**Kick-off: free-flying robotic butterfly**

A university flight-control group wants to study how butterflies steer and stay upright. They need a flapping-wing butterfly robot that flies free indoors and that students can reprogram. They will fly the first ones this term and expect breakages. Plan for 20 a year.

What they need:

- It flies by beating its wings, and reads as a swallowtail from across a room. The beat stays under 5 a second, so that people and ordinary cameras can follow it.
- Their code must be able to change the rate, size and middle of the beat from one beat to the next, and steer left, right, up and down.
- It is launched by hand, climbs away, and then holds height for at least 2 minutes in still air.
- It flies through doorways and close to people: no more than 700 mm across the spread wings, and under 30 g ready to fly.
- Wings will be grabbed and will hit furniture. A blocked wing must stand 0.11 N m about its root, on both sides at once, without damage.
- If the radio link drops, it comes down by itself and stops.
- The battery is changed by hand between flights, without tools. A broken wing is changed at the flying site with one screwdriver.

What it must work with:

- The group's chargers, which take single 3.7 V lithium cells with a keyed two-pole plug, 2.0 mm between pins.
- Their ExpressLRS transmitters at 2.4 GHz.

It is used in heated halls and laboratories, never outdoors. It lands on hard floors.

We are a model-making workshop. We have no means of making moulds, and two technicians assemble everything by hand, so nothing should depend on fitting each unit by eye.

# The design

**One motor or two**

The first choice is how to drive the wings. One motor with a crank is the light, usual answer, but a crank fixes the size and the middle of the stroke. The group wants to change both from beat to beat, and a crank would also need a tail with its own actuators to steer. I give each side its own servo, with the wing straight on its output. Shifting both strokes together pitches the robot; shifting them oppositely turns it. No tail is needed, and the outline stays a butterfly's.

**How large a wing**

The limit is 700 mm. At the same beat, the air's torque grows with about the fifth power of size. I estimate up to 0.033 N m rms at 600 mm, to be tested; at 700 mm that becomes 0.033 × (7/6)⁵ = 0.071 N m. A 4.6 g servo is good for about 0.04 N m lasting, and a larger pair would eat the mass budget. So the span is 600 mm, with about 0.057 m² of wing a side. At 26 g that is 0.255 N / 0.114 m² = 2.2 N/m².

The servo stalls at 0.11 N m, exactly the blocked-wing load, so a steady stall can't load the structure past it. It turns at 1,250°/s unloaded. I hold the lasting beat to an amplitude times frequency of 125: ±50° at 2.5 Hz, or ±31° at 4 Hz. The peak speed is 2π × 125 = 785°/s, where a straight torque line still leaves 0.11 × (1 − 785/1,250) = 0.041 N m. For launch and climb, 3 s bursts go to about 170. As a sine that would peak at 1,070°/s and leave only 0.11 × (1 − 1,070/1,250) = 0.016 N m, too little for the air. So a burst must run at a nearly even speed between its reversals: on average 4 × 170 = 680°/s, where 0.11 × (1 − 680/1,250) = 0.050 N m is left at best: the reversals take time, so between them the wing must run faster. Bursts exceed the lasting torque, so they stay short.

**Axes in a V, and a nose that wants to rise**

With parallel flap axes the hindwing would sweep with the forewing and use torque. I splay each axis 25° outward towards the tail. The hindwing's middle line then lies within 2° of its axis, so it mostly rolls. On parallel axes it would stand 23° off, and its far end would sit 223 × sin 23° = 87 mm further out than its root.

The price is that the axes converge forward and the forewings can meet overhead. The controller limits one wing to 80° and the mean of both to 70°, where I estimate 6 mm between fully bent wings. There is no hard stop.

The forewings also lift ahead of the centre of mass, which raises the nose. I centre the beat 15° above level. With the force about 200 mm out, that raises the thrust at mid-stroke by 200 × sin 15° = 52 mm, and it pushes the nose down. Pitch steering shifts the centre 15° either way. At the nose-down end the amplitude is cut to 70 − 30 = 40°.

**Wings: rods and film**

Film of 0.03 mm PET weighs 57,000 mm² × 0.03 × 1.39 mg/mm³ = 2.4 g a side. At 0.05 mm the pair would add 3.2 g and use up most of the margin to 30 g. The film is laser-cut, which needs no tool, and each outline, turned over, serves the other side too.

Pultruded carbon rods carry it: a 1.0 mm spar, a 0.8 mm leading edge, four 0.5 mm veins, and a 0.8 mm loop round the hindwing. The loop is sprung cold to a 59 mm radius at its end, a strain of 0.4/59 = 0.7%. A 1.0 mm rod would see 0.85%, closer to the 1.2% or so where such rod breaks. A flat laser-cut fixture holds the rods to their lines while the film is glued, so no technician has to judge a curve.

**The load path at a blocked wing**

Held at the tip, the wing puts about 0.10 N m into the spar at its socket, 25 mm from the axis. If the spar takes it all, the stress is 100 / (π × 1³/32) = 1,020 MPa. Good rod stands more, but I want samples broken before I trust it.

The four rod ends meet in a printed PETG connector, with sockets drilled in a jig. A rib under the spar's finger leads the moment into a block, and the block's pocket slides over a metal arm on the servo. I estimate 19 MPa in that finger at stall against 35 for the print, to be tested.

The arm is milled from 7075 aluminium. At its first screw hole the 3.2 × 1.6 mm blade sees up to 110 / 2.4 = 46 MPa, which would break a PETG arm. Two M1.6 screws, 6.9 mm apart, clamp the pocket's front wall to the blade. The joint is meant to hold by friction. At stall that asks 110 / 6.9 = 16 N of grip at each screw, or 80 N of clamping at a friction of 0.2. Whether the printed wall keeps that as it creeps is to be tested; if not, the heads need washers. While the screws are tight the 0.3 mm of play in the pocket can't rattle, and no printed size has to fit. The servo's own bearings carry the wing. I have no rating for their tilting load, so wear there goes into the life test.

**A frame that is also the battery bay**

The frame is a small window of two posts and two crossbars, with lugs for the servos' ears. It is printed in PETG on its side, so that posts and rails bend along the layers. The crossbars stand across them, but a stalled servo pulls with only 0.11 / 0.021 = 5.2 N on 10 mm², or 0.5 MPa.

Screws for the board would add mass and take board area. Instead, two rails run back from the posts. The front corners of the board's processor module sit in grooves, and the board's rear corners snap into the rails' jaws. The cell slides in above, under two lips and past two low barbs. A foam pad takes up the play and sticks only to the module.

The weakness is that a bare rail, 1.2 mm thick, is easily broken sideways; the fitted board braces it.

**Electrics**

The cell is 3.7 V, 50 mAh, rated 25C, or 1.25 A lasting. I expect 0.6 to 0.75 A in the lasting beat. A converter on the board raises the supply to 7.4 V for the servos, and an electronic fuse holds the cell to 2.8 A. The 20 × 20.5 mm board carries an ESP32-S3 module and an inertial sensor, because the robot is unstable in pitch and can't glide. A separate ExpressLRS receiver is taped to the front of the lower crossbar. Each servo has three leads and the receiver four; none crosses a moving joint.

**Putting it together**

The receiver is taped on first. The servos slide in from the tail and take four ear screws. The board must pass the jaws unwired, so it snaps in next, and its ten leads are then soldered from below. With the servos centred under power, the arms go on with their axial screws. On 15 spline teeth an arm can sit 360 / 15 / 2 = 12° out, which would use up most of the 15° that steering has. So a printed gauge, not yet in the model, is held flat against the servo's outer flank, and the technician shifts the servo's stored centre until the arm's blade, standing level, enters the gauge's notch. The finished wings follow, each with two screws driven from the nose, and the cell goes in last.

**Against the brief**

- Span, 700 mm: met, 600 mm.
- Mass, under 30 g: about 26 g as drawn. Servos 9.2, wings with arms 9.8, board with module and socket 3, cell 1.7, receiver 0.5, frame about 2. Leads, glue and the board's small parts come on top and have 3.8 g left; the first one must be weighed.
- Beat under 5 a second: met, 4 at most.
- Beat changed at will, and steering: the drives allow it within the stroke limits; control gains are to be tuned in flight. Students load their code through a flat socket on the board, which is still to be drawn.
- Climb from the hand: to be tested, on bursts. It hangs on how much of their full stroke the servo reaches: I estimate that a full burst asks 0.045 to 0.051 N m rms, and less than 0.050 is left. If the climb fails, a faster servo is needed.
- Two minutes at height: to be tested. The full charge would give 0.05 Ah / 0.75 A = 4 minutes, of which I count on about 3. Lift is the doubt: my estimates for the lasting beat run from level flight to sinking about 1 m/s. If it sinks, my first remedy is a servo that stands more lasting torque.
- 0.11 N m at a blocked wing: to be tested, on both sides at once. The glue at the spar's socket mouth is the place to watch.
- Lost link: to be tested. Firmware keeps beating under attitude control, sinks to the floor and disarms.
- Hard floors: to be tested. There are no feet, and the cell's socket stands 2 mm below the frame, so in a level landing it strikes before the frame. If its solder joints crack, the frame needs skids that reach below it.
- Reads as a swallowtail: for the group to judge on the first one.
- Cell without tools: met; it slides out and has the keyed plug.
- Wing with one screwdriver: met, two screws. A short trim flight follows.
- Chargers and transmitters: the plug has two keyed poles at 2.0 mm, but its key and polarity must be compared with the group's chargers. Transmitters are met by the 2.4 GHz ExpressLRS receiver.
- Twenty a year without moulds: met; the shaped pieces are printed, milled or laser-cut.
- No fitting by eye: not shown until three tools are drawn: drill jig and fixture for the wings, and, for the first setting of the beat's middle, the gauge. Its notch has 0.2 mm of play along 12 mm of blade, or 1°, and the wing's screw holes add 0.1 mm over 6.9 mm, or 0.8°. The trim in short flights is to be tested: the firmware holds the robot's attitude by the inertial sensor, averages the shift of the strokes that this takes, and stores it as the new middle. The 2° or so left by the setting is well within the 15° that steering can shift, so the pilot has nothing to judge. Overhead it counts for more: the forewings come closest about 110 mm from their axes, where 2° is 110 × sin 2° = 3.8 mm a wing, so two wings set too high can use up the 6 mm between them. So the 70° limit must come down by 2° before release; whether they then stay clear is to be tested.

design.py (build123d, millimetres) builds the pieces and their assembly, and ends with product, the parts list, where each made piece names the folder of its shop programs. Its other words: bodies: what moves as one, the first standing still; joins: how the copies of a body hold; joints: a tree, each at 0 in the pose drawn; flexible: thin and springy; cables: drawn only; order: each copy with the way it comes from, and how far; show: about six seconds of the product at work; bends: pressed aside as the other moves; yearly: how many are made in a year; spec: the ratings, loads, sizes and flows of such a product; drives: what moves each axis; balances: it walks, flies, swims or balances.

FILE: design.py
"""Tailless butterfly robot: two micro servos in a V, each beating one forewing and hindwing pair."""
import functools
import math

from build123d import *


FLIGHT_HEIGHT = 54.8
FLAP = 64  # both wings above level
NEUTRAL = 15  # the beat's centre above level: the thrust passes over the centre of mass, and holds the nose down against the forewings' lift
STEER = 15  # pitch and turn shift each stroke's centre this far either way from the neutral
STROKE = 80  # one wing either way from level, in a turn
PAIR_STROKE = 70  # the controller's limit on the mean of both wings: there the forewings pass 6 apart, both fully bent
FORE_BEND = 14.4  # spring of spar and leading edge; the wings are drawn without their air load
HIND_LAG = 12  # spring of the hindwing's loop
HALF_V = 25  # each flap axis points this far outward towards the tail

# ---- Servo, 4.6 g class. The ears' underside is z = 0, the output is the z axis, y is up
SERVO_W, SERVO_L = 8.2, 16.8
SERVO_END = 4.1  # from the output to the upper end of the case
SERVO_BASE, SERVO_TOP = 11.5, 6.5  # case below and above the ears' underside
SERVO_CORNER, EAR_CORNER = 0.5, 2.9
SERVO_SEAMS, SEAM = (-9, 2.4), 0.15  # between floor, middle and gear cover
EAR_T, EAR_HOLE, EAR_PITCH, EAR_SPAN = 1, 1.5, 21, 25
COLLAR_D, COLLAR_H = 6.4, 0.7
JOURNAL_D, JOURNAL_L, JOURNAL_PLAY = 4, 3, 0.04
LEAD_EXIT, LEAD_DEPTH, LEAD_PLAY = 1.5, 1, 0.3  # the lead's opening in the floor of the case: height, depth, room
SPLINE_TEETH, SPLINE_D, SPLINE_ROOT = 15, 3.9, 3.4  # micro servo spline 3.9 x 15
SPLINE_L, SPLINE_PLAY, SPLINE_NOSE = 2, 0.04, 0.8  # the arm seats on the shaft's end, not on its teeth
M16, M16_PITCH, M16_CLEAR = 1.6, 0.35, 1.7
OUTPUT_THREAD = 4
SERVO_MID = SERVO_END - SERVO_L / 2
EAR_HOLES = [(0, SERVO_MID + end * EAR_PITCH / 2) for end in (1, -1)]

# ---- Frame. x to the right, y forward from its rear face, z up from the flap axes
FRAME_HALF = 8.7  # centre line to the rear corner of a servo seat
FRAME_DEPTH = 5.6  # along the flap axis
POST_T, BAR_T = 1.7, 2
POST_NOSE = 0.4  # off each post's sharp rear edge, as a lead-in for the servo
SEAT_PLAY = 0.2
LUG_W, LUG_CREST, LUG_EDGE = 7.6, 3.9, 1.8  # width, and height at the screw and at the outer edge
GROOVE_FROM, GROOVE_GRIP, GROOVE_WALL = 1, 1.4, 1.5  # a groove in each lower lug takes a corner of the board's aerial
GROOVE_PLAY = 0.2  # the cell's foam pad takes it up, and holds the board down on all four lips
# Two rails run back from the posts. Their jaws take the board's rear corners, and the cell slides in between them
RAIL_T, RAIL_ROOT, RAIL_TAIL = 1.2, 8.5, 3  # thickness, and height at the post and at the end
JAW_WALL, JAW_GRIP, JAW_L, JAW_PLAY = 1.2, 1.3, 3, 0.1
BOARD_BARB, BARB_L = 1.4, 2.2  # square to the plug's pull. Spreading the rails frees the board; pushed sideways, it locks between a groove's end and the far barb
CELL_STOP, CELL_LIP, CELL_LIP_T, CELL_LIP_TO = 1.6, 1.2, 1, 12  # behind the frame's rear face: the cell's stop, and the lips over its edges
CELL_BARB, CELL_PLAY = 0.3, 0.2  # sloped both ways, and too low to open the board's barbs
LEAD_IN = 0.3
EAR_PILOT = 1.1
EAR_SCREW_D, EAR_SCREW_L, EAR_SCREW_HEAD, EAR_SCREW_POINT = 1.4, 5, (2.7, 1.16), (0.3, 1.1)  # thread-forming
SEAT_HALF_W, SEAT_HALF_L = SERVO_W / 2 + SEAT_PLAY, SERVO_L / 2 + SEAT_PLAY
FRAME_FRONT = FRAME_DEPTH * math.cos(math.radians(HALF_V))
FRAME_BOTTOM = SERVO_MID - SEAT_HALF_L - BAR_T

# ---- Servo arm. z along the output from the hub's inner face, x along the arm
ARM_AT = 7.5  # the hub's inner face above the ears' underside
HUB_D, HUB_L = 6, 4
SPLINE_PILOT, SPLINE_DEPTH = 3.4, 2.7  # the pilot runs on past the teeth, as room for the broach's chips
SPLINE_BORE, BORE_DEPTH = 3.5, 2.1  # drilled after broaching, which shears the chips off
RECESS_D, RECESS_DEPTH = 3.4, 0.4
ARM_L, ARM_W, ARM_T = 18, 3.2, 1.6
ARM_BLEND, ARM_TIP = 2, 0.5
ROOT_SCREWS_AT = (9.5, 16.4)  # the pair clamps the connector to the blade and carries the reversing torque without play
ARM_SCREW_L, ROOT_SCREW_L, M16_HEAD, M16_POINT = 4, 3, (3.2, 1.3), (1.2, 0.2)

# ---- Wing. From the root point, where the rods' lines meet: x outboard, y forward, z up from the forewing's skin
ROOT_OUT, ROOT_BACK, ROOT_UP = 9, 11.5, 4.9  # the root point from the flap axis and the servo's ears
SKIN_T = 0.03
SKIN_RIM = 0.6  # beyond the middle of an edge rod
SKIN_GAP = 0.5  # round the connector
HIND_DROP = 0.2  # the hindwing's skin lies under the forewing's trailing edge
SPAR_D, EDGE_D, VEIN_D, LOOP_D = 1, 0.8, 0.5, 0.8
SPAR_ANGLE, SPAR_L = 32, 219.5
EDGE_ANGLE = 66
EDGE_ARCS = [(300, 5), (155, 44), (211, 41)]  # radius and turn, from the socket outward
MARGIN_ARCS = [(28, 96), (700, 8), (200, 22), (65, 67)]  # free edge of the skin: tip, outer margin, trailing corner
VEINS = {  # place along the spar, direction, length ahead of the spar, whole length
    "R": (171, -6, 70.2, 197),
    "M": (126, -16, 55.6, 198),
    "Cu": (85, SPAR_ANGLE + 123 - 180, 41.4, 193),
    "A": (52, -41, 28.1, 171),
}
VEIN_RISE = 18  # a vein leaves the skin this far before it passes under the spar
LOOP_ANGLE, LOOP_SPREAD = -67, 40  # the hindwing's middle line, and each leg from it
LOOP_ARCS = [(345, 14), (120, 55)]  # either side; one more arc closes the end

# ---- Root connector, in the wing's coordinates
PLATE_TOP, PLATE_T = 0.9, 2.8
FINGER_W, FINGER_CORNER = 2.6, 0.4
EDGE_FINGER, SPAR_FINGER, LOOP_FINGER = 19, 16, 14
SOCKET_DEPTH, SOCKET_PLAY, SOCKET_MOUTH = 7, 0.1, 1.5
CROTCHES = [(7, 0.8), (8, 3), (4, 3), (2.5, 20)]  # distance and radius of the web after each finger
BLOCK_FROM, BLOCK_TO, BLOCK_WALL = 7.2, 19.4, 1.1  # the pocket's block along the arm
RIB_FROM, RIB_H = 10, 2  # a rib under the spar's finger leads the wing's moment into the block
POCKET_PLAY = 0.3
FINGERS = [  # direction, length, rod, height of the rod's middle
    (EDGE_ANGLE, EDGE_FINGER, EDGE_D, -EDGE_D / 2),
    (SPAR_ANGLE, SPAR_FINGER, SPAR_D, -SPAR_D / 2),
    (LOOP_ANGLE + LOOP_SPREAD, LOOP_FINGER, LOOP_D, -HIND_DROP - LOOP_D / 2),
    (LOOP_ANGLE - LOOP_SPREAD, LOOP_FINGER, LOOP_D, -HIND_DROP - LOOP_D / 2),
]
ROOT_SCREW_SEAT = ARM_AT + HUB_L - ARM_T - BLOCK_WALL  # the block's front face above the servo's ears

# ---- Control board. Origin in the middle of its back, y forward; the parts are on +z, which faces the floor
BOARD_W, BOARD_L, BOARD_T, BOARD_CORNER = 20, 20.5, 0.8, 0.2
MODULE_W, MODULE_L, MODULE_T = 18, 25.5, 0.8  # ESP32-S3-WROOM-1
SHIELD_W, SHIELD_L, SHIELD_H, SHIELD_BACK = 15.8, 17.6, 2.3, 1.05
VENT_D, VENT_IN, SHIELD_SHEET = 0.7, 1.9, 0.2  # the vent in a rear corner of the shield
MODULE_PITCH, MODULE_PINS, MODULE_FIRST, CASTELLATION_D = 1.27, (14, 12), 1.5, 0.55
AERIAL = 6.2  # the module's overhang
AERIAL_TIP = 5  # ahead of the frame's rear face
SERVO_PAD_X, SERVO_PAD_Y = 8.7, (9, 7.6, 6.2)  # ground, supply, signal
RADIO_PAD_X, RADIO_PAD_Y = (-2.1, -0.7, 0.7, 2.1), 8.9
SOCKET_W, SOCKET_L, SOCKET_H, SOCKET_WALL = 4.8, 4.8, 3.2, 0.45  # keyed two-pole cell connector, 2.0 pitch
SOCKET_OVER, CELL_PITCH, PIN_D, PIN_TAIL = 2.6, 2, 0.8, 2
NAIL_W, NAIL_L, NAIL_T, NAIL_H = 1, 1.8, 0.2, 2  # a solder nail on each side holds the socket down
SOCKET_NOTCH, SOCKET_WINDOW = (2.6, 0.7), (0.9, 1)  # in its roof at the mouth, and in its floor at the board's edge
PLUG_NOSE, PLUG_GRIP, PLUG_KEY = 3.6, 2.6, 0.6

# ---- Cell, receiver, tape and leads
CELL_W, CELL_L, CELL_T, CELL_SEAL, CELL_ROUND = 16, 17, 3.2, 2.5, 0.8
RADIO_W, RADIO_T = 10, 0.8
RADIO_CHIP, RADIO_AERIAL = (4, 4, 0.9), (3, 3, 4)
RADIO_PAD_AT, RADIO_CHIP_AT, RADIO_AERIAL_AT = 1, 4.2, 8.2  # from its lower edge
CELL_PAD, PAD_SQUEEZE = (12, 8, 1), 0.3  # foam tape that sticks to the shield only; the cell slides on its film face
RADIO_PAD = (10, BAR_T, 0.5)  # double-sided foam tape
WIRE_D, CELL_WIRE_D = 0.7, 1.1
WIRE_PITCH = WIRE_D + 0.05
LOOP_BEND, PAD_BEND, RADIO_BEND = 5, 3.2, 2.1  # radii of the leads: in front of a servo, at its pads, under the receiver
BOARD_Y = AERIAL_TIP - AERIAL - BOARD_L / 2
BOARD_REAR = BOARD_Y - BOARD_L / 2
BOARD_Z = FRAME_BOTTOM - GROOVE_PLAY - MODULE_T
LIP_BOTTOM = BOARD_Z - GROOVE_WALL
SHIELD_TOP = BOARD_Z + MODULE_T + SHIELD_H
CELL_Y, CELL_Z = -CELL_STOP - CELL_L / 2, SHIELD_TOP + CELL_PAD[2] - PAD_SQUEEZE
RAIL_IN, RAIL_END = CELL_W / 2 + CELL_PLAY, BOARD_REAR - GROOVE_PLAY - BARB_L


def polar(length, angle):
    return Vector(length, 0).rotate(Axis.Z, angle)


def star(outer, inner):
    """The corners of the spline's serration."""
    return [polar((inner if k % 2 else outer) / 2, k * 180 / SPLINE_TEETH) for k in range(2 * SPLINE_TEETH)]


def servo_seat(side):
    """On the flap axis at the servo's ears, in the frame's coordinates: y forward along the axis. side: 1 right, -1 left."""
    return Pos(side * FRAME_HALF, 0) * Rot(0, 0, side * HALF_V) * Pos(side * SEAT_HALF_W, 0)


def ear_plane(side):
    """The face that a servo's ears bear on; its normal is the flap axis, towards the tail."""
    return Plane(servo_seat(side) * Rot(90, 0, 0))


def arm_plane():
    """In the right wing's coordinates: on the flap axis at the servo's ears, x along the arm, z towards the tail."""
    return Plane(Rot(0, 0, HALF_V) * Pos(-ROOT_OUT, ROOT_BACK, -ROOT_UP) * Rot(90, 0, 0))


# ---------------------------------------------------------------- frame and drives
def rail():
    """The right rail. Its lower edge bears on the module in a landing; loads on the jaw turn it in towards the board."""
    slope = math.tan(math.radians(HALF_V))
    post, outer, lip = FRAME_HALF - POST_T * math.hypot(1, slope), RAIL_IN + RAIL_T, CELL_Z + CELL_T
    top, cell_rear = FRAME_BOTTOM + RAIL_ROOT, CELL_Y - CELL_L / 2
    jaw_in, board_under, catch = BOARD_W / 2 + JAW_PLAY, BOARD_Z - BOARD_T, RAIL_END + BARB_L
    jaw_out, jaw_tip, jaw_bottom = jaw_in + JAW_WALL, BOARD_W / 2 - JAW_GRIP, board_under - JAW_WALL
    lip_from = BOARD_REAR + JAW_L + jaw_in - jaw_tip  # lip, wall and roof of the jaw each grow out of the next at 45 degrees
    wall_from = lip_from + FRAME_BOTTOM - jaw_bottom
    with BuildPart() as part:
        with BuildSketch(Plane.XY.offset(FRAME_BOTTOM)):  # flares from the post along the servo's seat
            Polygon((post, 0), (post, -CELL_STOP), (RAIL_IN, -CELL_STOP), (RAIL_IN, RAIL_END), (outer, RAIL_END),
                    (outer, (FRAME_HALF - outer) / slope), (FRAME_HALF, 0), align=None)
        extrude(amount=RAIL_ROOT)
        with BuildSketch(Plane.YZ.offset(RAIL_IN)):  # lip over the cell, with a lead-in
            Polygon((-CELL_STOP, lip), (-CELL_STOP, lip + CELL_LIP_T), (-CELL_LIP_TO, lip + CELL_LIP_T), (-CELL_LIP_TO, lip + LEAD_IN), (LEAD_IN - CELL_LIP_TO, lip), align=None)
        extrude(amount=CELL_LIP, dir=(-1, 0, 0))
        with BuildSketch(Plane.XY.offset(CELL_Z)):  # barb behind the cell
            reach = CELL_PLAY + CELL_BARB
            with Locations((RAIL_IN, cell_rear - reach / 2)):
                Polygon((0, reach + LEAD_IN), (-reach, LEAD_IN), (-reach, 0), (0, -2 * reach), align=None)
        extrude(amount=CELL_T)
        with BuildSketch(Plane.YZ):  # the top falls with the bending moment
            Polygon((-CELL_STOP, top), (RAIL_END, top), (RAIL_END, FRAME_BOTTOM + RAIL_TAIL), (-CELL_LIP_TO, lip + CELL_LIP_T), align=None)
        extrude(amount=outer, dir=(1, 0, 0), mode=Mode.SUBTRACT)
        with BuildSketch(Plane.XY.offset(FRAME_BOTTOM)):  # the jaw: roof, wall and lip
            Polygon((outer, wall_from + jaw_out - outer), (outer, RAIL_END), (jaw_out, RAIL_END), (jaw_out, wall_from), align=None)
        extrude(amount=JAW_WALL)
        with BuildSketch(Plane.YZ.offset(jaw_in)):
            Polygon((wall_from, FRAME_BOTTOM), (RAIL_END, FRAME_BOTTOM), (RAIL_END, jaw_bottom), (lip_from, jaw_bottom), align=None)
        extrude(amount=JAW_WALL)
        with BuildSketch(Plane.XY.offset(jaw_bottom)):
            Polygon((jaw_in, lip_from), (jaw_tip, BOARD_REAR + JAW_L), (jaw_tip, RAIL_END), (jaw_in, RAIL_END), align=None)
        extrude(amount=JAW_WALL)
        chamfer(part.edges().filter_by(Axis.X).filter_by_position(Axis.Z, board_under - JAW_PLAY, board_under + JAW_PLAY).sort_by(Axis.Y)[0], LEAD_IN)
        with BuildSketch(Plane.XY.offset(board_under)):  # barb behind the board
            barb_tip = BOARD_W / 2 - BOARD_BARB
            Polygon((jaw_in, catch), (barb_tip, catch), (barb_tip, catch - LEAD_IN), (jaw_in, RAIL_END + LEAD_IN), align=None)
        extrude(amount=FRAME_BOTTOM - board_under)
        with Locations((0, RAIL_END, FRAME_BOTTOM)):  # the module passes over the barb's tip
            Box(MODULE_W + 2 * LEAD_IN, BARB_L, FRAME_BOTTOM - BOARD_Z + JAW_PLAY, align=(Align.CENTER, Align.MIN, Align.MAX), mode=Mode.SUBTRACT)
    return part.part


def make_frame():
    """Two posts and two crossbars; four lugs hold the servos' ears. The lower lugs and two rails hold the board at its four corners."""
    slope = math.tan(math.radians(HALF_V))
    seat, right_rail = ear_plane(1), rail()
    with BuildPart() as frame:
        for half, height, mode in ((FRAME_HALF, SEAT_HALF_L + BAR_T, Mode.ADD), (FRAME_HALF - POST_T * math.hypot(1, slope), SEAT_HALF_L, Mode.SUBTRACT)):
            with BuildSketch(Plane.XY.offset(SERVO_MID)):
                Polygon((0, 0), (half, 0), (half - FRAME_FRONT * slope, FRAME_FRONT), (0, FRAME_FRONT), align=None)
            extrude(amount=height, both=True, mode=mode)
        with BuildSketch(seat):
            for end in (1, -1):
                base, inner, outer = SERVO_MID + end * SEAT_HALF_L, -SEAT_HALF_W, LUG_W - SEAT_HALF_W
                with BuildLine():
                    Polyline((inner, base + end * BAR_T), (inner, base), (outer, base), (outer, base + end * LUG_EDGE))
                    ThreePointArc((outer, base + end * LUG_EDGE), (0, base + end * LUG_CREST), (inner, base + end * BAR_T))
                make_face()
        extrude(amount=FRAME_DEPTH, dir=-seat.z_dir)
        with BuildSketch(seat):  # lead-in for the servo's case
            with Locations((0, SERVO_MID)):
                Rectangle(2 * SEAT_HALF_W, 2 * (SEAT_HALF_L + LEAD_IN))
        with BuildSketch(seat.offset(-LEAD_IN)):
            with Locations((0, SERVO_MID)):
                Rectangle(2 * SEAT_HALF_W, 2 * SEAT_HALF_L)
        loft(mode=Mode.SUBTRACT)
        with Locations((FRAME_HALF, 0, SERVO_MID + SEAT_HALF_L)):
            Box(2 * POST_NOSE, FRAME_FRONT, BAR_T + 2 * SEAT_HALF_L - RAIL_ROOT, align=(Align.CENTER, Align.CENTER, Align.MAX), mode=Mode.SUBTRACT)
        inner, outer = MODULE_W / 2 - GROOVE_GRIP, MODULE_W / 2 + GROOVE_PLAY
        with BuildSketch(Plane.XY.offset(LIP_BOTTOM)) as lip:
            with Locations((inner, GROOVE_FROM)):
                Rectangle(outer + GROOVE_WALL - inner, AERIAL_TIP + GROOVE_WALL - GROOVE_FROM, align=Align.MIN)
            fillet(lip.vertices().group_by(Axis.X)[-1], GROOVE_WALL / 2)
        extrude(amount=FRAME_BOTTOM - LIP_BOTTOM)
        with BuildSketch(Plane.YZ):  # the groove, with a lead-in on its lip; its end stops the board
            Polygon((0, FRAME_BOTTOM), (0, BOARD_Z - LEAD_IN), (GROOVE_FROM, BOARD_Z - LEAD_IN), (GROOVE_FROM + LEAD_IN, BOARD_Z),
                    (AERIAL_TIP, BOARD_Z), (AERIAL_TIP, FRAME_BOTTOM), align=None)
        extrude(amount=outer, mode=Mode.SUBTRACT)
        with Locations((0, 0, FRAME_BOTTOM)):  # open to the front between the lips
            Box(inner, AERIAL_TIP + GROOVE_WALL, FRAME_BOTTOM - LIP_BOTTOM, align=(Align.MIN, Align.MIN, Align.MAX), mode=Mode.SUBTRACT)
        with Locations(seat), Locations(*EAR_HOLES):
            Hole(EAR_PILOT / 2, FRAME_DEPTH)
        add(right_rail)
        mirror(about=Plane.YZ)
    return frame.part


def make_servo_case():
    with BuildPart() as case:
        with BuildSketch(Plane.XY.offset(-SERVO_BASE)):
            with Locations((0, SERVO_MID)):
                RectangleRounded(SERVO_W, SERVO_L, SERVO_CORNER)
        extrude(amount=SERVO_BASE + SERVO_TOP)
        chamfer(case.edges().group_by(Axis.Z)[0] + case.edges().group_by(Axis.Z)[-1], LEAD_IN)
        for z in SERVO_SEAMS:
            with BuildSketch(Plane.XY.offset(z)):
                with Locations((0, SERVO_MID)):
                    Rectangle(SERVO_W + 1, SERVO_L + 1)
                    RectangleRounded(SERVO_W - 2 * SEAM, SERVO_L - 2 * SEAM, SERVO_CORNER, mode=Mode.SUBTRACT)
            extrude(amount=SEAM, mode=Mode.SUBTRACT)
        with BuildSketch():  # ears
            with Locations((0, SERVO_MID)):
                RectangleRounded(SERVO_W - 2 * SERVO_CORNER, EAR_SPAN, EAR_CORNER)
            with Locations(*EAR_HOLES):
                Circle(EAR_HOLE / 2, mode=Mode.SUBTRACT)
        extrude(amount=EAR_T)
        with BuildSketch(Plane.XY.offset(SERVO_TOP)):
            Circle(COLLAR_D / 2)
        extrude(amount=COLLAR_H)
        with Locations((0, 0, SERVO_TOP + COLLAR_H)):
            Hole((JOURNAL_D + JOURNAL_PLAY) / 2, JOURNAL_L)
        with Locations((0, LEAD_EXIT, -SERVO_BASE)):
            Box(3 * WIRE_PITCH + LEAD_PLAY, WIRE_D + LEAD_PLAY, 2 * LEAD_DEPTH, mode=Mode.SUBTRACT)
    return case.part


def make_servo_output():
    with BuildPart() as output:
        with BuildSketch(Plane.XY.offset(SERVO_TOP + COLLAR_H - JOURNAL_L + JOURNAL_PLAY)):
            Circle(JOURNAL_D / 2)
        extrude(amount=JOURNAL_L - JOURNAL_PLAY)
        with BuildSketch(Plane.XY.offset(SERVO_TOP + COLLAR_H)):
            Polygon(*star(SPLINE_D, SPLINE_ROOT), align=None)
        extrude(amount=ARM_AT + SPLINE_DEPTH - SPLINE_NOSE - SERVO_TOP - COLLAR_H)
        with Locations((0, 0, ARM_AT + SPLINE_DEPTH)):
            Cone(SPLINE_ROOT / 2 - 0.05, SPLINE_ROOT / 2 - LEAD_IN, SPLINE_NOSE, align=(Align.CENTER, Align.CENTER, Align.MAX))
            Hole(M16 / 2, OUTPUT_THREAD)
    return output.part


def arm_outline():
    with BuildSketch() as outline:
        Circle(HUB_D / 2)
        Rectangle(ARM_L, ARM_W, align=(Align.MIN, Align.CENTER))
        fillet(outline.vertices().filter_by_position(Axis.X, 1, HUB_D / 2), ARM_BLEND)
        chamfer(outline.vertices().group_by(Axis.X)[-1], ARM_TIP)
    return outline.sketch


def make_servo_arm():
    """The spline takes the torque; the blade goes into the connector's pocket."""
    with BuildPart() as arm:
        Cylinder(HUB_D / 2, HUB_L, align=(Align.CENTER, Align.CENTER, Align.MIN))
        with BuildSketch(Plane.XY.offset(HUB_L - ARM_T)):
            add(arm_outline())
        extrude(amount=ARM_T)
        with Locations(Plane.XY.reverse()):
            Hole(SPLINE_PILOT / 2, SPLINE_DEPTH)
            CounterSinkHole(SPLINE_BORE / 2, SPLINE_BORE / 2 + LEAD_IN, BORE_DEPTH, 90)
        with BuildSketch():
            Polygon(*star(SPLINE_D + SPLINE_PLAY, SPLINE_ROOT + SPLINE_PLAY), align=None)
        extrude(amount=SPLINE_L, mode=Mode.SUBTRACT)
        with Locations((0, 0, HUB_L)):
            CounterBoreHole(M16_CLEAR / 2, RECESS_D / 2, RECESS_DEPTH)
        with Locations(*[(x, 0, HUB_L) for x in ROOT_SCREWS_AT]):
            Hole(M16 / 2)  # tapped M1.6
    return arm.part


def pan_screw(d, length, head, point):
    """Pan head with a cross recess; the head bears on z = 0."""
    (across, high), (tip, taper) = head, point
    with BuildPart() as screw:
        Cylinder(across / 2, high, align=(Align.CENTER, Align.CENTER, Align.MIN))
        fillet(screw.edges().group_by(Axis.Z)[-1], 0.55 * high)
        with Locations((0, 0, high)):
            for turn in (0, 90):
                Box(0.55 * across, 0.13 * across, 1.2 * high, rotation=(0, 0, turn), mode=Mode.SUBTRACT)
        Cylinder(d / 2, length - taper, align=(Align.CENTER, Align.CENTER, Align.MAX))
        with Locations((0, 0, -length)):
            Cone(tip / 2, d / 2, taper, align=(Align.CENTER, Align.CENTER, Align.MIN))
    return screw.part


def make_ear_screw():
    return pan_screw(EAR_SCREW_D, EAR_SCREW_L, EAR_SCREW_HEAD, EAR_SCREW_POINT)


def make_arm_screw():
    return pan_screw(M16, ARM_SCREW_L, M16_HEAD, M16_POINT)


def make_root_screw():
    return pan_screw(M16, ROOT_SCREW_L, M16_HEAD, M16_POINT)


# ---------------------------------------------------------------- wings
@functools.cache
def connector_outline():
    """A star of four tapered fingers with round webs between them."""
    corners, webs = [], []
    for (angle, length, *_), (following, *_), (distance, radius) in zip(FINGERS, FINGERS[1:] + FINGERS[:1], CROTCHES):
        webs.append((polar(distance, angle - (angle - following) % 360 / 2), radius))
        corners += [polar(length, angle) + polar(FINGER_W / 2, angle + turn) for turn in (90, -90)] + [webs[-1][0]]
    with BuildSketch() as outline:
        Polygon(*reversed(corners), align=None)
        for corner, radius in webs:
            fillet(outline.vertices().sort_by_distance(corner)[0], radius)
        fillet([v for v in outline.vertices() if Vector(v).length > LOOP_FINGER], FINGER_CORNER)
    return outline.sketch


def socket_mouths():
    """For each rod: the plane of its socket's mouth, facing out, and the socket's drill."""
    return [(Plane(polar(length, angle) + (0, 0, z), z_dir=polar(1, angle)), rod + SOCKET_PLAY) for angle, length, rod, z in FINGERS]


def make_right_connector():
    """Holds the four rod ends of one side; a pocket underneath is pushed over the servo arm, and two screws clamp its front wall to the blade."""
    front = arm_plane().offset(ROOT_SCREW_SEAT)
    top, bottom = ROOT_UP + PLATE_TOP, -(ARM_W + POCKET_PLAY) / 2 - BLOCK_WALL
    pocket_w, pocket_t = ARM_W + POCKET_PLAY, ARM_T + POCKET_PLAY
    with BuildPart() as connector:
        with BuildSketch(Plane.XY.offset(PLATE_TOP)):
            add(connector_outline())
        extrude(amount=-PLATE_T)
        with BuildSketch(front) as block:
            with Locations((BLOCK_FROM, bottom)):
                Rectangle(BLOCK_TO - BLOCK_FROM, top - bottom, align=Align.MIN)
            chamfer(block.vertices().group_by(Axis.Y)[0].sort_by(Axis.X)[-1], BLOCK_WALL / 2)
        extrude(amount=pocket_t + 2 * BLOCK_WALL)
        with BuildSketch(Plane((0, 0, PLATE_TOP - PLATE_T), x_dir=polar(1, SPAR_ANGLE), z_dir=polar(1, SPAR_ANGLE - 90))):  # rib
            Polygon((RIB_FROM, 0), (RIB_FROM, -RIB_H), (SPAR_FINGER - FINGER_CORNER, 0), align=None)
        extrude(amount=FINGER_W / 2, both=True)
        mouth = Plane(front.from_local_coords((BLOCK_FROM, 0, BLOCK_WALL + pocket_t / 2)), x_dir=front.y_dir, z_dir=front.x_dir)
        with BuildSketch(mouth):
            Rectangle(pocket_w, pocket_t)
        extrude(amount=ARM_L - BLOCK_FROM, mode=Mode.SUBTRACT)  # the arm's tip stops on its end
        with BuildSketch(mouth):
            Rectangle(pocket_w + 2 * LEAD_IN, pocket_t + 2 * LEAD_IN)
        extrude(amount=LEAD_IN + POCKET_PLAY, taper=45, mode=Mode.SUBTRACT)
        with Locations(front), Locations(*[(x, 0) for x in ROOT_SCREWS_AT]):
            Hole(M16_CLEAR / 2, pocket_t + 2 * BLOCK_WALL)
        for plane, drill in socket_mouths():
            with Locations(plane):
                CounterSinkHole(drill / 2, SOCKET_MOUTH / 2, SOCKET_DEPTH, 90)
    return connector.part


def make_left_connector():
    with BuildPart() as connector:
        add(mirror(make_right_connector(), Plane.YZ, mode=Mode.PRIVATE))
    return connector.part


def bow(angle, start, length, arcs, out=0):
    """A line from start to length along a ray from the root point, then clockwise arcs without a kink; out shifts it to its outer side."""
    with BuildLine() as line:
        edge = Line(*[polar(r, angle) + polar(out, angle + 90) for r in (start, length)])
        for radius, turn in arcs:
            edge = JernArc(edge @ 1, edge % 1, radius + out, -turn)
    return line.wire()


def loop_line(start, out=0):
    """The hindwing's teardrop, symmetric about its middle line."""
    heading, aside = LOOP_SPREAD, LOOP_FINGER * math.sin(math.radians(LOOP_SPREAD))
    for radius, turn in LOOP_ARCS:
        aside += radius * (math.cos(math.radians(heading - turn)) - math.cos(math.radians(heading)))
        heading -= turn
    end = (aside / math.cos(math.radians(heading)), 2 * (90 + heading))
    with BuildLine() as line:
        add(half := bow(LOOP_ANGLE + LOOP_SPREAD, start, LOOP_FINGER, [*LOOP_ARCS, end, *reversed(LOOP_ARCS)], out))
        Line(half @ 1, half @ 1 + (half % 1) * (LOOP_FINGER - start))
    return line.wire()


def rod(path, d):
    """Pultruded carbon rod, cut to length and sprung cold to its line."""
    with BuildPart() as part:
        with BuildSketch(Plane(path @ 0, z_dir=path % 0)):
            Circle(d / 2)
        sweep(path=path)
    return part.part


def make_spar():
    return rod(Edge.make_line((SPAR_FINGER - SOCKET_DEPTH, 0), (SPAR_FINGER - SOCKET_DEPTH + SPAR_L, 0)), SPAR_D)


def make_leading_edge():
    return rod(bow(EDGE_ANGLE, EDGE_FINGER - SOCKET_DEPTH, EDGE_FINGER, EDGE_ARCS), EDGE_D)


def make_hindwing_loop():
    return rod(loop_line(LOOP_FINGER - SOCKET_DEPTH), LOOP_D)


def make_vein(name):
    """Along x, with the origin where it passes under the spar."""
    _, _, ahead, length = VEINS[name]
    with BuildLine() as path:
        edge = Line((-ahead, 0, 0), (-VEIN_RISE, 0, 0))
        for x, z in ((-VEIN_RISE / 2, -SPAR_D / 2), (VEIN_RISE / 2, -SPAR_D / 2), (VEIN_RISE, 0)):
            edge = TangentArc(edge @ 1, (x, 0, z), tangent=edge % 1)
        Line(edge @ 1, (length - ahead, 0, 0))
    return rod(path.wire(), VEIN_D)


def skin(edge, *corners):
    """Film inside edge, closed through corners, and notched round the connector."""
    with BuildPart() as film:
        with BuildSketch():
            with BuildLine():
                add(edge)
                Polyline(edge @ 1, *corners, edge @ 0)
            make_face()
            add(offset(connector_outline(), SKIN_GAP, mode=Mode.PRIVATE), mode=Mode.SUBTRACT)
        extrude(amount=SKIN_T / 2, both=True)
    return film.part


def make_forewing_skin():
    edge = bow(EDGE_ANGLE, 0, EDGE_FINGER, EDGE_ARCS + MARGIN_ARCS, SKIN_RIM)
    return skin(edge, polar(LOOP_FINGER, LOOP_ANGLE + LOOP_SPREAD), (0, 0))


def make_hindwing_skin():
    return skin(loop_line(1, SKIN_RIM))


# ---------------------------------------------------------------- electrics
def make_control_board():
    with BuildPart() as board:
        with BuildSketch():
            RectangleRounded(BOARD_W, BOARD_L, BOARD_CORNER)
        extrude(amount=BOARD_T)
    return board.part


def make_module():
    """Processor module with its shield and printed aerial; the origin is under the middle of its rear edge."""
    along, across = MODULE_PINS
    with BuildPart() as module:
        with BuildSketch():
            Rectangle(MODULE_W, MODULE_L, align=(Align.CENTER, Align.MIN))
            with Locations((0, MODULE_FIRST + (along - 1) * MODULE_PITCH / 2)), GridLocations(MODULE_W, MODULE_PITCH, 2, along):
                Circle(CASTELLATION_D / 2, mode=Mode.SUBTRACT)
            with GridLocations(MODULE_PITCH, 0, across, 1):
                Circle(CASTELLATION_D / 2, mode=Mode.SUBTRACT)
        extrude(amount=MODULE_T)
        with BuildSketch(Plane.XY.offset(MODULE_T)):
            with Locations((0, SHIELD_BACK + SHIELD_L / 2)):
                RectangleRounded(SHIELD_W, SHIELD_L, 0.5)
        extrude(amount=SHIELD_H)
        fillet(module.edges().group_by(Axis.Z)[-1], 0.3)
        with Locations((VENT_IN - SHIELD_W / 2, SHIELD_BACK + VENT_IN, MODULE_T + SHIELD_H)):
            Hole(VENT_D / 2, SHIELD_SHEET)
    return module.part


def plug_section():
    """Two cut corners key the plug."""
    with BuildSketch() as section:
        with Locations((0, SOCKET_H / 2)):
            Rectangle(SOCKET_W - 2 * SOCKET_WALL, SOCKET_H - 2 * SOCKET_WALL)
        chamfer(section.vertices().group_by(Axis.Y)[-1], PLUG_KEY)
    return section.sketch


def make_cell_socket():
    """Stands on z = 0; its mouth is at y = 0 and faces -y."""
    with BuildPart() as socket:
        Box(SOCKET_W, SOCKET_L, SOCKET_H, align=(Align.CENTER, Align.MIN, Align.MIN))
        with Locations((0, SOCKET_L, 0)):  # solder nails: a foot on the board and a blade on each side wall
            for reach, height in ((NAIL_W, NAIL_T), (NAIL_T, NAIL_H)):
                Box(SOCKET_W + 2 * reach, NAIL_L, height, align=(Align.CENTER, Align.MAX, Align.MIN))
        with BuildSketch(Plane.XZ):
            add(plug_section())
        extrude(amount=-PLUG_NOSE, mode=Mode.SUBTRACT)
        chamfer(socket.faces().sort_by(Axis.Y)[0].inner_wires()[0].edges(), LEAD_IN)
        with BuildSketch(Plane.XZ.offset(-PLUG_NOSE)):
            with Locations((0, SOCKET_H / 2)), GridLocations(CELL_PITCH, 0, 2, 1):
                Circle(PIN_D / 2)
        extrude(amount=PLUG_NOSE - 1)
        with Locations((0, SOCKET_L, 0)), GridLocations(CELL_PITCH, 0, 2, 1):  # solder tails
            Box(PIN_D, PIN_TAIL, PIN_D / 2, align=(Align.CENTER, Align.MIN, Align.MIN))
        with Locations((0, 0, SOCKET_H)):
            Box(*SOCKET_NOTCH, 2 * SOCKET_WALL, align=(Align.CENTER, Align.MIN, Align.MAX), mode=Mode.SUBTRACT)
        with Locations((0, SOCKET_OVER, 0)):
            Box(*SOCKET_WINDOW, SOCKET_WALL, align=(Align.CENTER, Align.MAX, Align.MIN), mode=Mode.SUBTRACT)
    return socket.part


def make_cell_plug():
    """In the socket's coordinates; it comes on the cell's leads."""
    with BuildPart() as plug:
        with Locations((0, 0, SOCKET_H / 2)):
            Box(SOCKET_W, PLUG_GRIP, SOCKET_H - LEAD_IN, align=(Align.CENTER, Align.MAX, Align.CENTER))
        with BuildSketch(Plane.XZ):
            add(plug_section())
            with Locations((0, SOCKET_H / 2)), GridLocations(CELL_PITCH, 0, 2, 1):
                Circle(PIN_D / 2, mode=Mode.SUBTRACT)
        extrude(amount=-PLUG_NOSE)
        with BuildSketch(Plane.XZ.offset(PLUG_GRIP)):  # wire entries
            with Locations((0, SOCKET_H / 2)), GridLocations(CELL_PITCH, 0, 2, 1):
                Circle(CELL_WIRE_D / 2 + 0.1)
        extrude(amount=-1, mode=Mode.SUBTRACT)
    return plug.part


def make_cell():
    """Pouch cell on z = 0; the taped seal with its tabs is at -y."""
    with BuildPart() as cell:
        Box(CELL_W, CELL_L, CELL_T, align=(Align.CENTER, Align.CENTER, Align.MIN))
        fillet(cell.edges(), CELL_ROUND)
        with Locations((0, -CELL_L / 2, CELL_T / 2)):
            Box(CELL_W - 2, CELL_SEAL, CELL_T / 2, align=(Align.CENTER, Align.MAX, Align.CENTER))
    return cell.part


def make_receiver():
    """Its back is z = 0, and the four pads lie along y = 0."""
    on_board = (Align.CENTER, Align.CENTER, Align.MIN)
    with BuildPart() as receiver:
        with BuildSketch():
            RectangleRounded(RADIO_W, RADIO_W, 0.5, align=(Align.CENTER, Align.MIN))
        extrude(amount=RADIO_T)
        with Locations((0, RADIO_CHIP_AT, RADIO_T)):
            Box(*RADIO_CHIP, align=on_board)
        with Locations((0, RADIO_AERIAL_AT, RADIO_T)):
            Box(*RADIO_AERIAL, align=on_board)  # ceramic aerial
    return receiver.part


def tape_pad(width, length, thickness):
    with BuildPart() as pad:
        with BuildSketch():
            RectangleRounded(width, length, 0.5)
        extrude(amount=thickness)
    return pad.part


def make_cell_pad():
    return tape_pad(*CELL_PAD)


def make_receiver_pad():
    return tape_pad(*RADIO_PAD)


# ---------------------------------------------------------------- places
SIDES = (1, -1)  # copy 1 is on the right, copy 2 on the left
BODY = Pos(0, 0, FLIGHT_HEIGHT) * Rot(0, 0, -90)
BOARD = BODY * Pos(0, BOARD_Y, BOARD_Z) * Rot(0, 180, 0)
MODULE = BODY * Pos(0, AERIAL_TIP - MODULE_L, BOARD_Z)
PAD_SEAT = BODY * Pos(0, -(CELL_STOP + CELL_LIP_TO) / 2, SHIELD_TOP)
CELL = BODY * Pos(0, CELL_Y, CELL_Z)
SOCKET = BOARD * Pos(0, -BOARD_L / 2 - SOCKET_OVER, BOARD_T)
RADIO_SEAT = BODY * Pos(0, FRAME_FRONT, FRAME_BOTTOM) * Rot(90, 180, 0)
RADIO = RADIO_SEAT * Pos(0, 0, RADIO_PAD[2])


def servo(side):
    return BODY * ear_plane(side).location


def output(side):
    """Turns with the wing; x along the arm."""
    return servo(side) * Rot(0, 0, 90 - side * (90 - FLAP))


def wing(side):
    """The root point; x to the right, so that the left wing lies at -x."""
    return BODY * servo_seat(side) * Rot(0, -side * FLAP, 0) * Pos(side * ROOT_OUT, -ROOT_BACK, ROOT_UP) * Rot(0, 0, -side * HALF_V)


def flat(side, z):
    """A skin or bowed rod with its middle at z; the left one is the right one turned over."""
    return wing(side) * Pos(0, 0, z) * Rot(0, 90 - 90 * side, 0)


def ray(side, at, angle, z):
    """A straight rod from the point at, in the right wing's terms."""
    return wing(side) * Pos(side * at.X, at.Y, z) * Rot(0, 0, 90 - side * (90 - angle))


def vein(side, name):
    along, angle, *_ = VEINS[name]
    return ray(side, polar(along, SPAR_ANGLE), angle, -VEIN_D / 2)


def point(place, x=0, y=0, z=0):
    return list((place * Pos(x, y, z)).position)


def way(place, x=0, y=0, z=0):
    return list(((place * Pos(x, y, z)).position - place.position).normalized())

if __name__ == "__main__":
    case, shaft, arm = make_servo_case(), make_servo_output(), make_servo_arm()
    ear_screw, arm_screw, root_screw = make_ear_screw(), make_arm_screw(), make_root_screw()
    spar, leading_edge, loop = make_spar(), make_leading_edge(), make_hindwing_loop()
    fore_skin, hind_skin, veins = make_forewing_skin(), make_hindwing_skin(), {name: make_vein(name) for name in VEINS}
    assembly = Compound(children=[
        BODY * make_frame(),  # Frame-1
        *[servo(s) * case for s in SIDES],  # Servo case
        *[servo(s) * Pos(x, y, EAR_T) * ear_screw for s in SIDES for x, y in EAR_HOLES],  # Ear screw
        *[output(s) * shaft for s in SIDES],  # Servo output
        *[output(s) * Pos(0, 0, ARM_AT) * arm for s in SIDES],  # Servo arm
        *[output(s) * Pos(0, 0, ARM_AT + HUB_L - RECESS_DEPTH) * arm_screw for s in SIDES],  # Arm screw
        *[output(s) * Pos(x, 0, ROOT_SCREW_SEAT) * Rot(180, 0, 0) * root_screw for s in SIDES for x in ROOT_SCREWS_AT],  # Root screw
        wing(1) * make_right_connector(),  # Right connector-1
        wing(-1) * make_left_connector(),  # Left connector-1
        *[ray(s, Vector(), SPAR_ANGLE, -SPAR_D / 2) * spar for s in SIDES],  # Spar
        *[flat(s, -EDGE_D / 2) * leading_edge for s in SIDES],  # Leading edge
        *[vein(s, "R") * veins["R"] for s in SIDES],  # Vein R
        *[vein(s, "M") * veins["M"] for s in SIDES],  # Vein M
        *[vein(s, "Cu") * veins["Cu"] for s in SIDES],  # Vein Cu
        *[vein(s, "A") * veins["A"] for s in SIDES],  # Vein A
        *[flat(s, SKIN_T / 2) * fore_skin for s in SIDES],  # Forewing skin
        *[flat(s, -HIND_DROP - LOOP_D / 2) * loop for s in SIDES],  # Hindwing loop
        *[flat(s, -HIND_DROP + SKIN_T / 2) * hind_skin for s in SIDES],  # Hindwing skin
        BOARD * make_control_board(),  # Control board-1
        MODULE * make_module(),  # Processor module-1
        SOCKET * make_cell_socket(),  # Cell socket-1
        SOCKET * make_cell_plug(),  # Cell plug-1
        CELL * make_cell(),  # Cell-1
        RADIO * make_receiver(),  # Receiver-1
        PAD_SEAT * make_cell_pad(),  # Cell pad-1
        RADIO_SEAT * Pos(0, RADIO_PAD[1] / 2) * make_receiver_pad(),  # Receiver pad-1
    ])


# ---------------------------------------------------------------- product
NAMES = {1: ("right", 1), -1: ("left", 2)}
SERVO_RATED, SERVO_STALL, SERVO_SPEED = 0.04, 0.11, 1250  # N m and degrees a second without load
BEAT_RATE = 125  # amplitude x frequency of the lasting beat, degrees x Hz
SLOW_MOTION = 3
SERVO = f"micro servo 4.6 g, digital with settable centre, high voltage, metal gears, coreless motor, {SERVO_STALL} N m and 0.6 A stalled at 7.4 V, {SERVO_SPEED} deg/s, 180 deg"
CELL_NAME = "lithium polymer flight cell 3.7 V, 50 mAh, 25C lasting and 60C for seconds, 0.4 ohm, with leads and keyed plug"


def carbon(d):
    return {"bought": f"pultruded carbon fibre rod {d} mm, cut to length", "material": "carbon fibre", "finish": "black plastic", "flexible": True}


def lead(d, colour, *stations):
    """stations: (place, point, direction), all on the body."""
    return {"d": d, "finish": f"{colour} plastic", "through": [["body", point(place, *at), way(place, *along)] for place, at, along in stations]}


def servo_lead(side, k, colour):
    """Out of the servo's floor, round in front, back along the lug's lip and onto its pad."""
    across, low, on_pad, pad_x = side * (k - 1) * WIRE_PITCH, LIP_BOTTOM - WIRE_D / 2, BOARD_Z - BOARD_T - WIRE_D / 2, side * SERVO_PAD_X
    bend, pad_y, clear = PAD_BEND + k * WIRE_PITCH, BOARD_Y + SERVO_PAD_Y[k], -SERVO_BASE - LEAD_DEPTH
    return lead(WIRE_D, colour,
                (servo(side), (across, LEAD_EXIT, LEAD_DEPTH - SERVO_BASE), (0, 0, -1)),
                (servo(side), (across, LEAD_EXIT, clear), (0, 0, -1)),
                (servo(side), (across, LEAD_EXIT - LOOP_BEND, clear - LOOP_BEND), (0, -1, 0)),
                (servo(side), (across, low + LOOP_BEND, clear - LOOP_BEND), (0, -1, 0)),
                (servo(side), (across, low, clear), (0, 0, 1)),
                (servo(side), (across, low, -FRAME_DEPTH), (0, 0, 1)),  # a bead of hot-melt holds it to the lug and takes the pull
                (BODY, (pad_x + side * bend, pad_y + bend, low), (0, -1, 0)),
                (BODY, (pad_x, pad_y, on_pad), (-side, 0, 0)))


def radio_lead(x, colour):
    over, on_pad = RADIO_T + WIRE_D / 2, BOARD_T + WIRE_D / 2
    bend_from = RADIO_BEND - GROOVE_PLAY - MODULE_T - on_pad
    return lead(WIRE_D, colour,
                (RADIO, (x, RADIO_PAD_AT, over), (0, -1, 0)),
                (RADIO, (x, bend_from, over), (0, -1, 0)),
                (BOARD, (x, FRAME_FRONT + RADIO_PAD[2] + over - RADIO_BEND - BOARD_Y, on_pad), (0, -1, 0)),
                (BOARD, (x, RADIO_PAD_Y, on_pad), (0, -1, 0)))


def cell_lead(x, colour):
    turn = BOARD_REAR - SOCKET_OVER - PLUG_GRIP - 1 - CELL_Y
    drop = (point(CELL, z=CELL_T / 2)[2] - point(SOCKET, z=SOCKET_H / 2)[2]) / 2
    return lead(CELL_WIRE_D, colour,
                (CELL, (x, -CELL_L / 2 - CELL_SEAL, CELL_T / 2), (0, -1, 0)),
                (CELL, (x, turn, CELL_T / 2), (0, -1, 0)),
                (CELL, (x, turn - drop, CELL_T / 2 - drop), (0, 0, -1)),
                (SOCKET, (-x, -PLUG_GRIP - 1, SOCKET_H / 2), (0, 1, 0)),
                (SOCKET, (-x, 1 - PLUG_GRIP, SOCKET_H / 2), (0, 1, 0)))


def in_wing(side, length, angle, z=0):
    v = polar(length, angle)
    return side * v.X, v.Y, z


def beat(amplitude, pitch=0, turn=0, steps=8):
    """pitch raises both strokes from the neutral, which lowers the nose, and turn shifts them oppositely.
    The amplitude yields to the controller's limits."""
    centre = NEUTRAL + pitch
    amplitude = min(amplitude, PAIR_STROKE - abs(centre), STROKE - abs(centre) - abs(turn))
    seconds, moves = SLOW_MOTION * amplitude / BEAT_RATE, []
    for k in range(1, steps + 1):
        phase, move = 2 * math.pi * k / steps, {}
        load = min(1, max(-1, math.sin(phase) + math.cos(phase)))  # inertia bends the wings onward at each end of the stroke, and the air in its middle
        for side, (name, _) in NAMES.items():
            move[f"{name} flap"] = round(amplitude * math.cos(phase) + centre + side * turn - FLAP)
            move[f"{name} forewing bend"] = round(FORE_BEND * load, 1)
            move[f"{name} hindwing lag"] = round(HIND_LAG * min(0, load))  # on the downstroke it lies against the forewing
        moves.append({"move": move, "seconds": round(seconds / steps, 2), "steady": True})
    return moves


bodies, joints, drives, joins, bends, wing_groups, servo_steps, arm_steps, wing_steps = {"body": ["Frame-1"]}, [], [], [], [], [], [], [], []
for side, (name, n) in NAMES.items():
    connector, vein_copies = f"{name.title()} connector-1", [f"Vein {v}-{n}" for v in VEINS]
    root_screws = [f"Root screw-{2 * n - 1}", f"Root screw-{2 * n}"]
    up, down, tail, nose = way(wing(side), z=1), way(wing(side), z=-1), way(servo(side), z=1), way(servo(side), z=-1)
    bodies[f"{name} root"] = [f"Servo output-{n}", f"Servo arm-{n}", f"Arm screw-{n}", *root_screws, connector]
    bodies[f"{name} forewing"] = [f"Spar-{n}", f"Leading edge-{n}", f"Forewing skin-{n}", *vein_copies]
    bodies[f"{name} hindwing"] = [f"Hindwing loop-{n}", f"Hindwing skin-{n}"]
    joints += [
        {"name": f"{name} flap", "type": "hinge", "on": "body", "moves": f"{name} root", "at": point(servo(side), z=SERVO_TOP),
         "axis": way(servo(side), z=side), "range": [-STROKE - FLAP, STROKE - FLAP]},
        # The rods bend along their length, spar and leading edge together
        {"name": f"{name} forewing bend", "type": "hinge", "on": f"{name} root", "moves": f"{name} forewing", "flexes": f"Spar-{n}",
         "at": point(wing(side), *in_wing(side, SPAR_FINGER, SPAR_ANGLE, FINGERS[1][3])),
         "axis": way(wing(side), *in_wing(side, side, SPAR_ANGLE - 90)), "range": [-FORE_BEND, FORE_BEND]},
        # The loop bends and twists along its length
        {"name": f"{name} hindwing lag", "type": "hinge", "on": f"{name} root", "moves": f"{name} hindwing", "flexes": f"Hindwing loop-{n}",
         "at": point(wing(side), *in_wing(side, LOOP_FINGER * math.cos(math.radians(LOOP_SPREAD)), LOOP_ANGLE, FINGERS[2][3])),
         "axis": way(wing(side), *in_wing(side, side, LOOP_ANGLE - 90)), "range": [-HIND_LAG, HIND_LAG], "lifted": True},
    ]
    # Lasting beat: a sine about NEUTRAL within BEAT_RATE, from 50 of amplitude at 2.5 Hz to 31 at 4 Hz. Drag and inertia, with the air that the wing carries,
    #   ask 0.024 to 0.033 N m rms, 0.23 A and 93 % of the rail at most. Steering shifts the centres, which asks no more speed.
    # Bursts of 3 s, for launch and climb on a fresh cell: 70 at 2.5 Hz to 43 at 4 Hz, at the servo's rate limit, with 0.045 to 0.051 N m rms.
    #   About NEUTRAL the amplitude yields to PAIR_STROKE; the widest burst is centred on level, and pulls the nose up.
    #   The controller rounds each reversal so that the motor takes 0.4 A at most, and never commands a step.
    drives.append({"joint": f"{name} flap", "by": [f"Servo case-{n}", f"Servo output-{n}"], "rated": SERVO_RATED, "peak": SERVO_STALL, "speed": SERVO_SPEED, "brake": False})
    joins += [[f"{piece}-{n}", connector, "glue"] for piece in ("Spar", "Leading edge", "Hindwing loop")]
    joins += [[f"Arm screw-{n}", f"Servo output-{n}", "glue"], *[[screw, f"Servo arm-{n}", "glue"] for screw in root_screws]]  # low-strength thread lock
    # The skin ties the rods together. Their resin fillets run on over each crossing and the spar's tip; the fillets are left out
    joins += [[f"Forewing skin-{n}", copy, "glue"] for copy in (f"Spar-{n}", f"Leading edge-{n}", *vein_copies)]
    joins += [[f"Hindwing skin-{n}", f"Hindwing loop-{n}", "glue"]]
    bends.append([f"Forewing skin-{n}", f"Hindwing loop-{n}"])  # where the two wings overlap
    # Each wing is bonded top down in the lay-up fixture, whose window holds the sprung rods to their lines and whose slots place the veins
    wing_groups.append({"group": f"{name} wing", "steps": [
        {"put": [connector]},
        {"put": [f"Spar-{n}"], "from": way(wing(side), *in_wing(side, 1, SPAR_ANGLE)), "travel": 12},
        {"put": [f"Leading edge-{n}"], "from": way(wing(side), *in_wing(side, 1, EDGE_ANGLE)), "travel": 12},
        {"put": [f"Hindwing loop-{n}"], "in_place": "threaded"},  # a straight rod, sprung round and pushed into its two sockets
        {"put": [f"Hindwing skin-{n}"], "from": up, "travel": 20},
        {"put": [f"Forewing skin-{n}"], "from": up, "travel": 20},
        *[{"put": [copy], "from": down, "travel": 20} for copy in vein_copies]]})
    servo_steps += [
        {"put": [f"Servo case-{n}", f"Servo output-{n}"], "from": tail, "travel": 25},
        {"put": [f"Ear screw-{2 * n - 1}", f"Ear screw-{2 * n}"], "from": tail, "travel": 20}]
    arm_steps += [  # once the board is wired and can drive the servos
        {"put": [f"Servo arm-{n}"], "from": tail, "travel": 20},  # with the servo centred, to the nearest tooth; the rest is set as the servo's own centre
        {"put": [f"Arm screw-{n}"], "from": tail, "travel": 100}]
    wing_steps += [  # a wing comes off by its two screws, which are driven from the nose, clear of both skins
        {"put": [f"@{name} wing"], "from": way(output(side), x=1), "travel": 20},
        *[{"put": [screw], "from": nose, "travel": 100} for screw in root_screws]]

product = {
    "name": "Flapping-wing butterfly robot",
    "yearly": 20,
    "pieces": {
        "Frame": {"folder": "frame", "material": "PETG", "finish": "white plastic"},
        "Right connector": {"folder": "right_connector", "material": "PETG", "finish": "white plastic"},
        "Left connector": {"folder": "left_connector", "material": "PETG", "finish": "white plastic"},
        "Servo arm": {"folder": "servo_arm", "material": "aluminium 7075-T6", "finish": "black anodised aluminium",
                      "threads": [{"male": False, "d": M16, "pitch": M16_PITCH, "from": [x, 0, HUB_L - ARM_T], "to": [x, 0, HUB_L]} for x in ROOT_SCREWS_AT]},
        "Forewing skin": {"folder": "forewing_skin", "material": "PET", "finish": "white plastic", "flexible": True},
        "Hindwing skin": {"folder": "hindwing_skin", "material": "PET", "finish": "white plastic", "flexible": True},
        "Control board": {"folder": "control_board", "material": "FR4", "finish": "green plastic"},
        "Cell pad": {"folder": "cell_pad", "material": "foam", "finish": "white plastic"},
        "Receiver pad": {"folder": "receiver_pad", "material": "foam", "finish": "white plastic"},
        "Spar": {**carbon(SPAR_D), "grams": 0.27},
        "Leading edge": {**carbon(EDGE_D), "grams": 0.24},
        "Hindwing loop": {**carbon(LOOP_D), "grams": 0.42},
        **{f"Vein {v}": {**carbon(VEIN_D), "grams": round(0.0003 * VEINS[v][3], 3)} for v in VEINS},
        "Servo case": {"bought": SERVO, "material": "PA6-GF30", "finish": "black plastic", "grams": 4.2},
        "Servo output": {"bought": SERVO, "material": "steel", "finish": "steel", "grams": 0.4,
                         "threads": [{"male": False, "d": M16, "pitch": M16_PITCH, "from": [0, 0, ARM_AT + SPLINE_DEPTH], "to": [0, 0, ARM_AT + SPLINE_DEPTH - OUTPUT_THREAD]}]},
        "Ear screw": {"bought": f"TAPPING {EAR_SCREW_D}x{EAR_SCREW_L}"},
        "Arm screw": {"bought": f"ISO7045 M{M16}x{ARM_SCREW_L}"},
        "Root screw": {"bought": f"ISO7045 M{M16}x{ROOT_SCREW_L}"},
        "Processor module": {"bought": "ESP32-S3-WROOM-1 module, 3.3 V, 0.35 A", "material": "FR4", "finish": "nickel", "grams": 2.2},
        "Cell socket": {"bought": "two-pole cell socket, keyed, 2.0 pitch, 9 A, with two solder nails", "material": "PA6", "finish": "white plastic", "grams": 0.12},
        "Cell plug": {"bought": "two-pole cell plug, keyed, 2.0 pitch, 9 A", "material": "PA6", "finish": "white plastic", "grams": 0.15},
        "Cell": {"bought": CELL_NAME, "material": "aluminium foil", "finish": "aluminium", "grams": 1.55},
        "Receiver": {"bought": "ExpressLRS 2.4 GHz receiver 10 x 10 with ceramic aerial, 3 to 5 V, 0.05 A", "material": "FR4", "finish": "dark blue plastic", "grams": 0.46},
    },
    "bodies": bodies,
    "joins": joins + [
        ["Processor module-1", "Control board-1", "solder"], ["Cell socket-1", "Control board-1", "solder"],
        ["Cell plug-1", "Cell socket-1", "press"],  # held by its sprung contacts, and pulled by hand
        ["Control board-1", "Frame-1", "snap"], ["Cell-1", "Frame-1", "snap"],
        # The pads stick by their own adhesive
        ["Cell pad-1", "Processor module-1", "glue"],
        ["Receiver pad-1", "Frame-1", "glue"], ["Receiver-1", "Receiver pad-1", "glue"]],
    "joints": joints,
    "drives": drives,
    "bends": bends,
    # Cell rail: one cell, 3.7 V, 1.25 A lasting and 3 A for seconds, on two 1.1 leads with the keyed plug. It slides out and is charged elsewhere.
    #   With processor and receiver the lasting beat takes 0.6 to 0.75 A, in peaks of 1.25, for about 3 minutes; a burst 1.3 A, in peaks of 2.3.
    #   An electronic fuse follows the plug: it starts by itself, holds the current to 2.8 A, opens under 2.9 V or on a short, and reports the current.
    # Servo rail: step-up converter on the board, 7.4 V, 1.5 A; it throttles before the cell sags under 3.2 V, so the processor keeps running.
    # Logic rail: regulator on the board, 3.3 V, 0.5 A.
    # Right and left motor, each with its potentiometer: the driver in the servo's case, 0.4 A at a reversal and 0.6 A stalled, on the servo rail;
    #   three 0.7 leads each (brown ground, red supply, yellow pulse from the processor through 2k2) to the pads on its side of the board.
    # Receiver: on the cell rail, 0.05 A; four 0.7 leads (supply, ground, serial both ways) to the pads at the board's front.
    #   The board slides through the rails' jaws unwired; servo and receiver leads are then soldered to its pads, which lie open underneath.
    # Inertial sensor, barometer, cell voltage and cell current: on the board, logic rail, read by the processor.
    # Stop: disarming by radio turns the converter's output off, and so does a stall (over 1.6 A, or throttled, for 0.5 s). The robot is unstable
    #   in pitch and can't glide: on loss of signal or a low cell it keeps beating under attitude control, sinks to the floor and disarms.
    #   All this is the firmware's work, which is loaded through the board's flat socket. Pulling the plug isolates everything.
    # The servos have no brakes, and no lead crosses a joint.
    "cables": [
        *[servo_lead(side, k, colour) for side in SIDES for k, colour in enumerate(("brown", "red", "yellow"))],
        *[radio_lead(x, colour) for x, colour in zip(RADIO_PAD_X, ("red", "black", "yellow", "white"))],
        cell_lead(-CELL_PITCH / 2, "red"), cell_lead(CELL_PITCH / 2, "black")],
    "order": [
        {"put": ["Frame-1"]},
        {"put": ["Receiver pad-1"], "from": [1, 0, 0], "travel": 15},
        {"put": ["Receiver-1"], "from": [1, 0, 0], "travel": 15},  # with its four leads on it, their other ends free
        *servo_steps,
        {"group": "controller", "steps": [
            {"put": ["Control board-1"]},
            {"put": ["Processor module-1"], "from": [0, 0, 1], "travel": 10},
            {"put": ["Cell socket-1"], "from": [0, 0, -1], "travel": 10},
            {"put": ["Cell pad-1"], "from": [0, 0, 1], "travel": 10}]},
        {"put": ["@controller"], "from": [-1, 0, 0], "travel": 35},  # unwired; the ten leads are soldered when the barbs have closed
        *arm_steps,
        *wing_groups,
        *wing_steps,
        {"put": ["Cell-1"], "from": [-1, 0, 0], "travel": 30},
        {"put": ["Cell plug-1"], "from": [-1, 0, 0], "travel": 10}],  # both wings are then set to NEUTRAL, which the controller stores and short flights trim
    "show": [*beat(FLAP - NEUTRAL), *beat(PAIR_STROKE, pitch=-STEER), *beat(PAIR_STROKE, pitch=STEER), *beat(PAIR_STROKE, turn=STEER), *beat(FLAP - NEUTRAL)],
    "balances": True,  # it flies, and has neither feet nor a stand
    "spec": {"grams": 25.7, "volts": 3.7,
             "loads": [{"joint": f"{name} flap", "newton_metres": SERVO_STALL} for name, _ in NAMES.values()]},
}
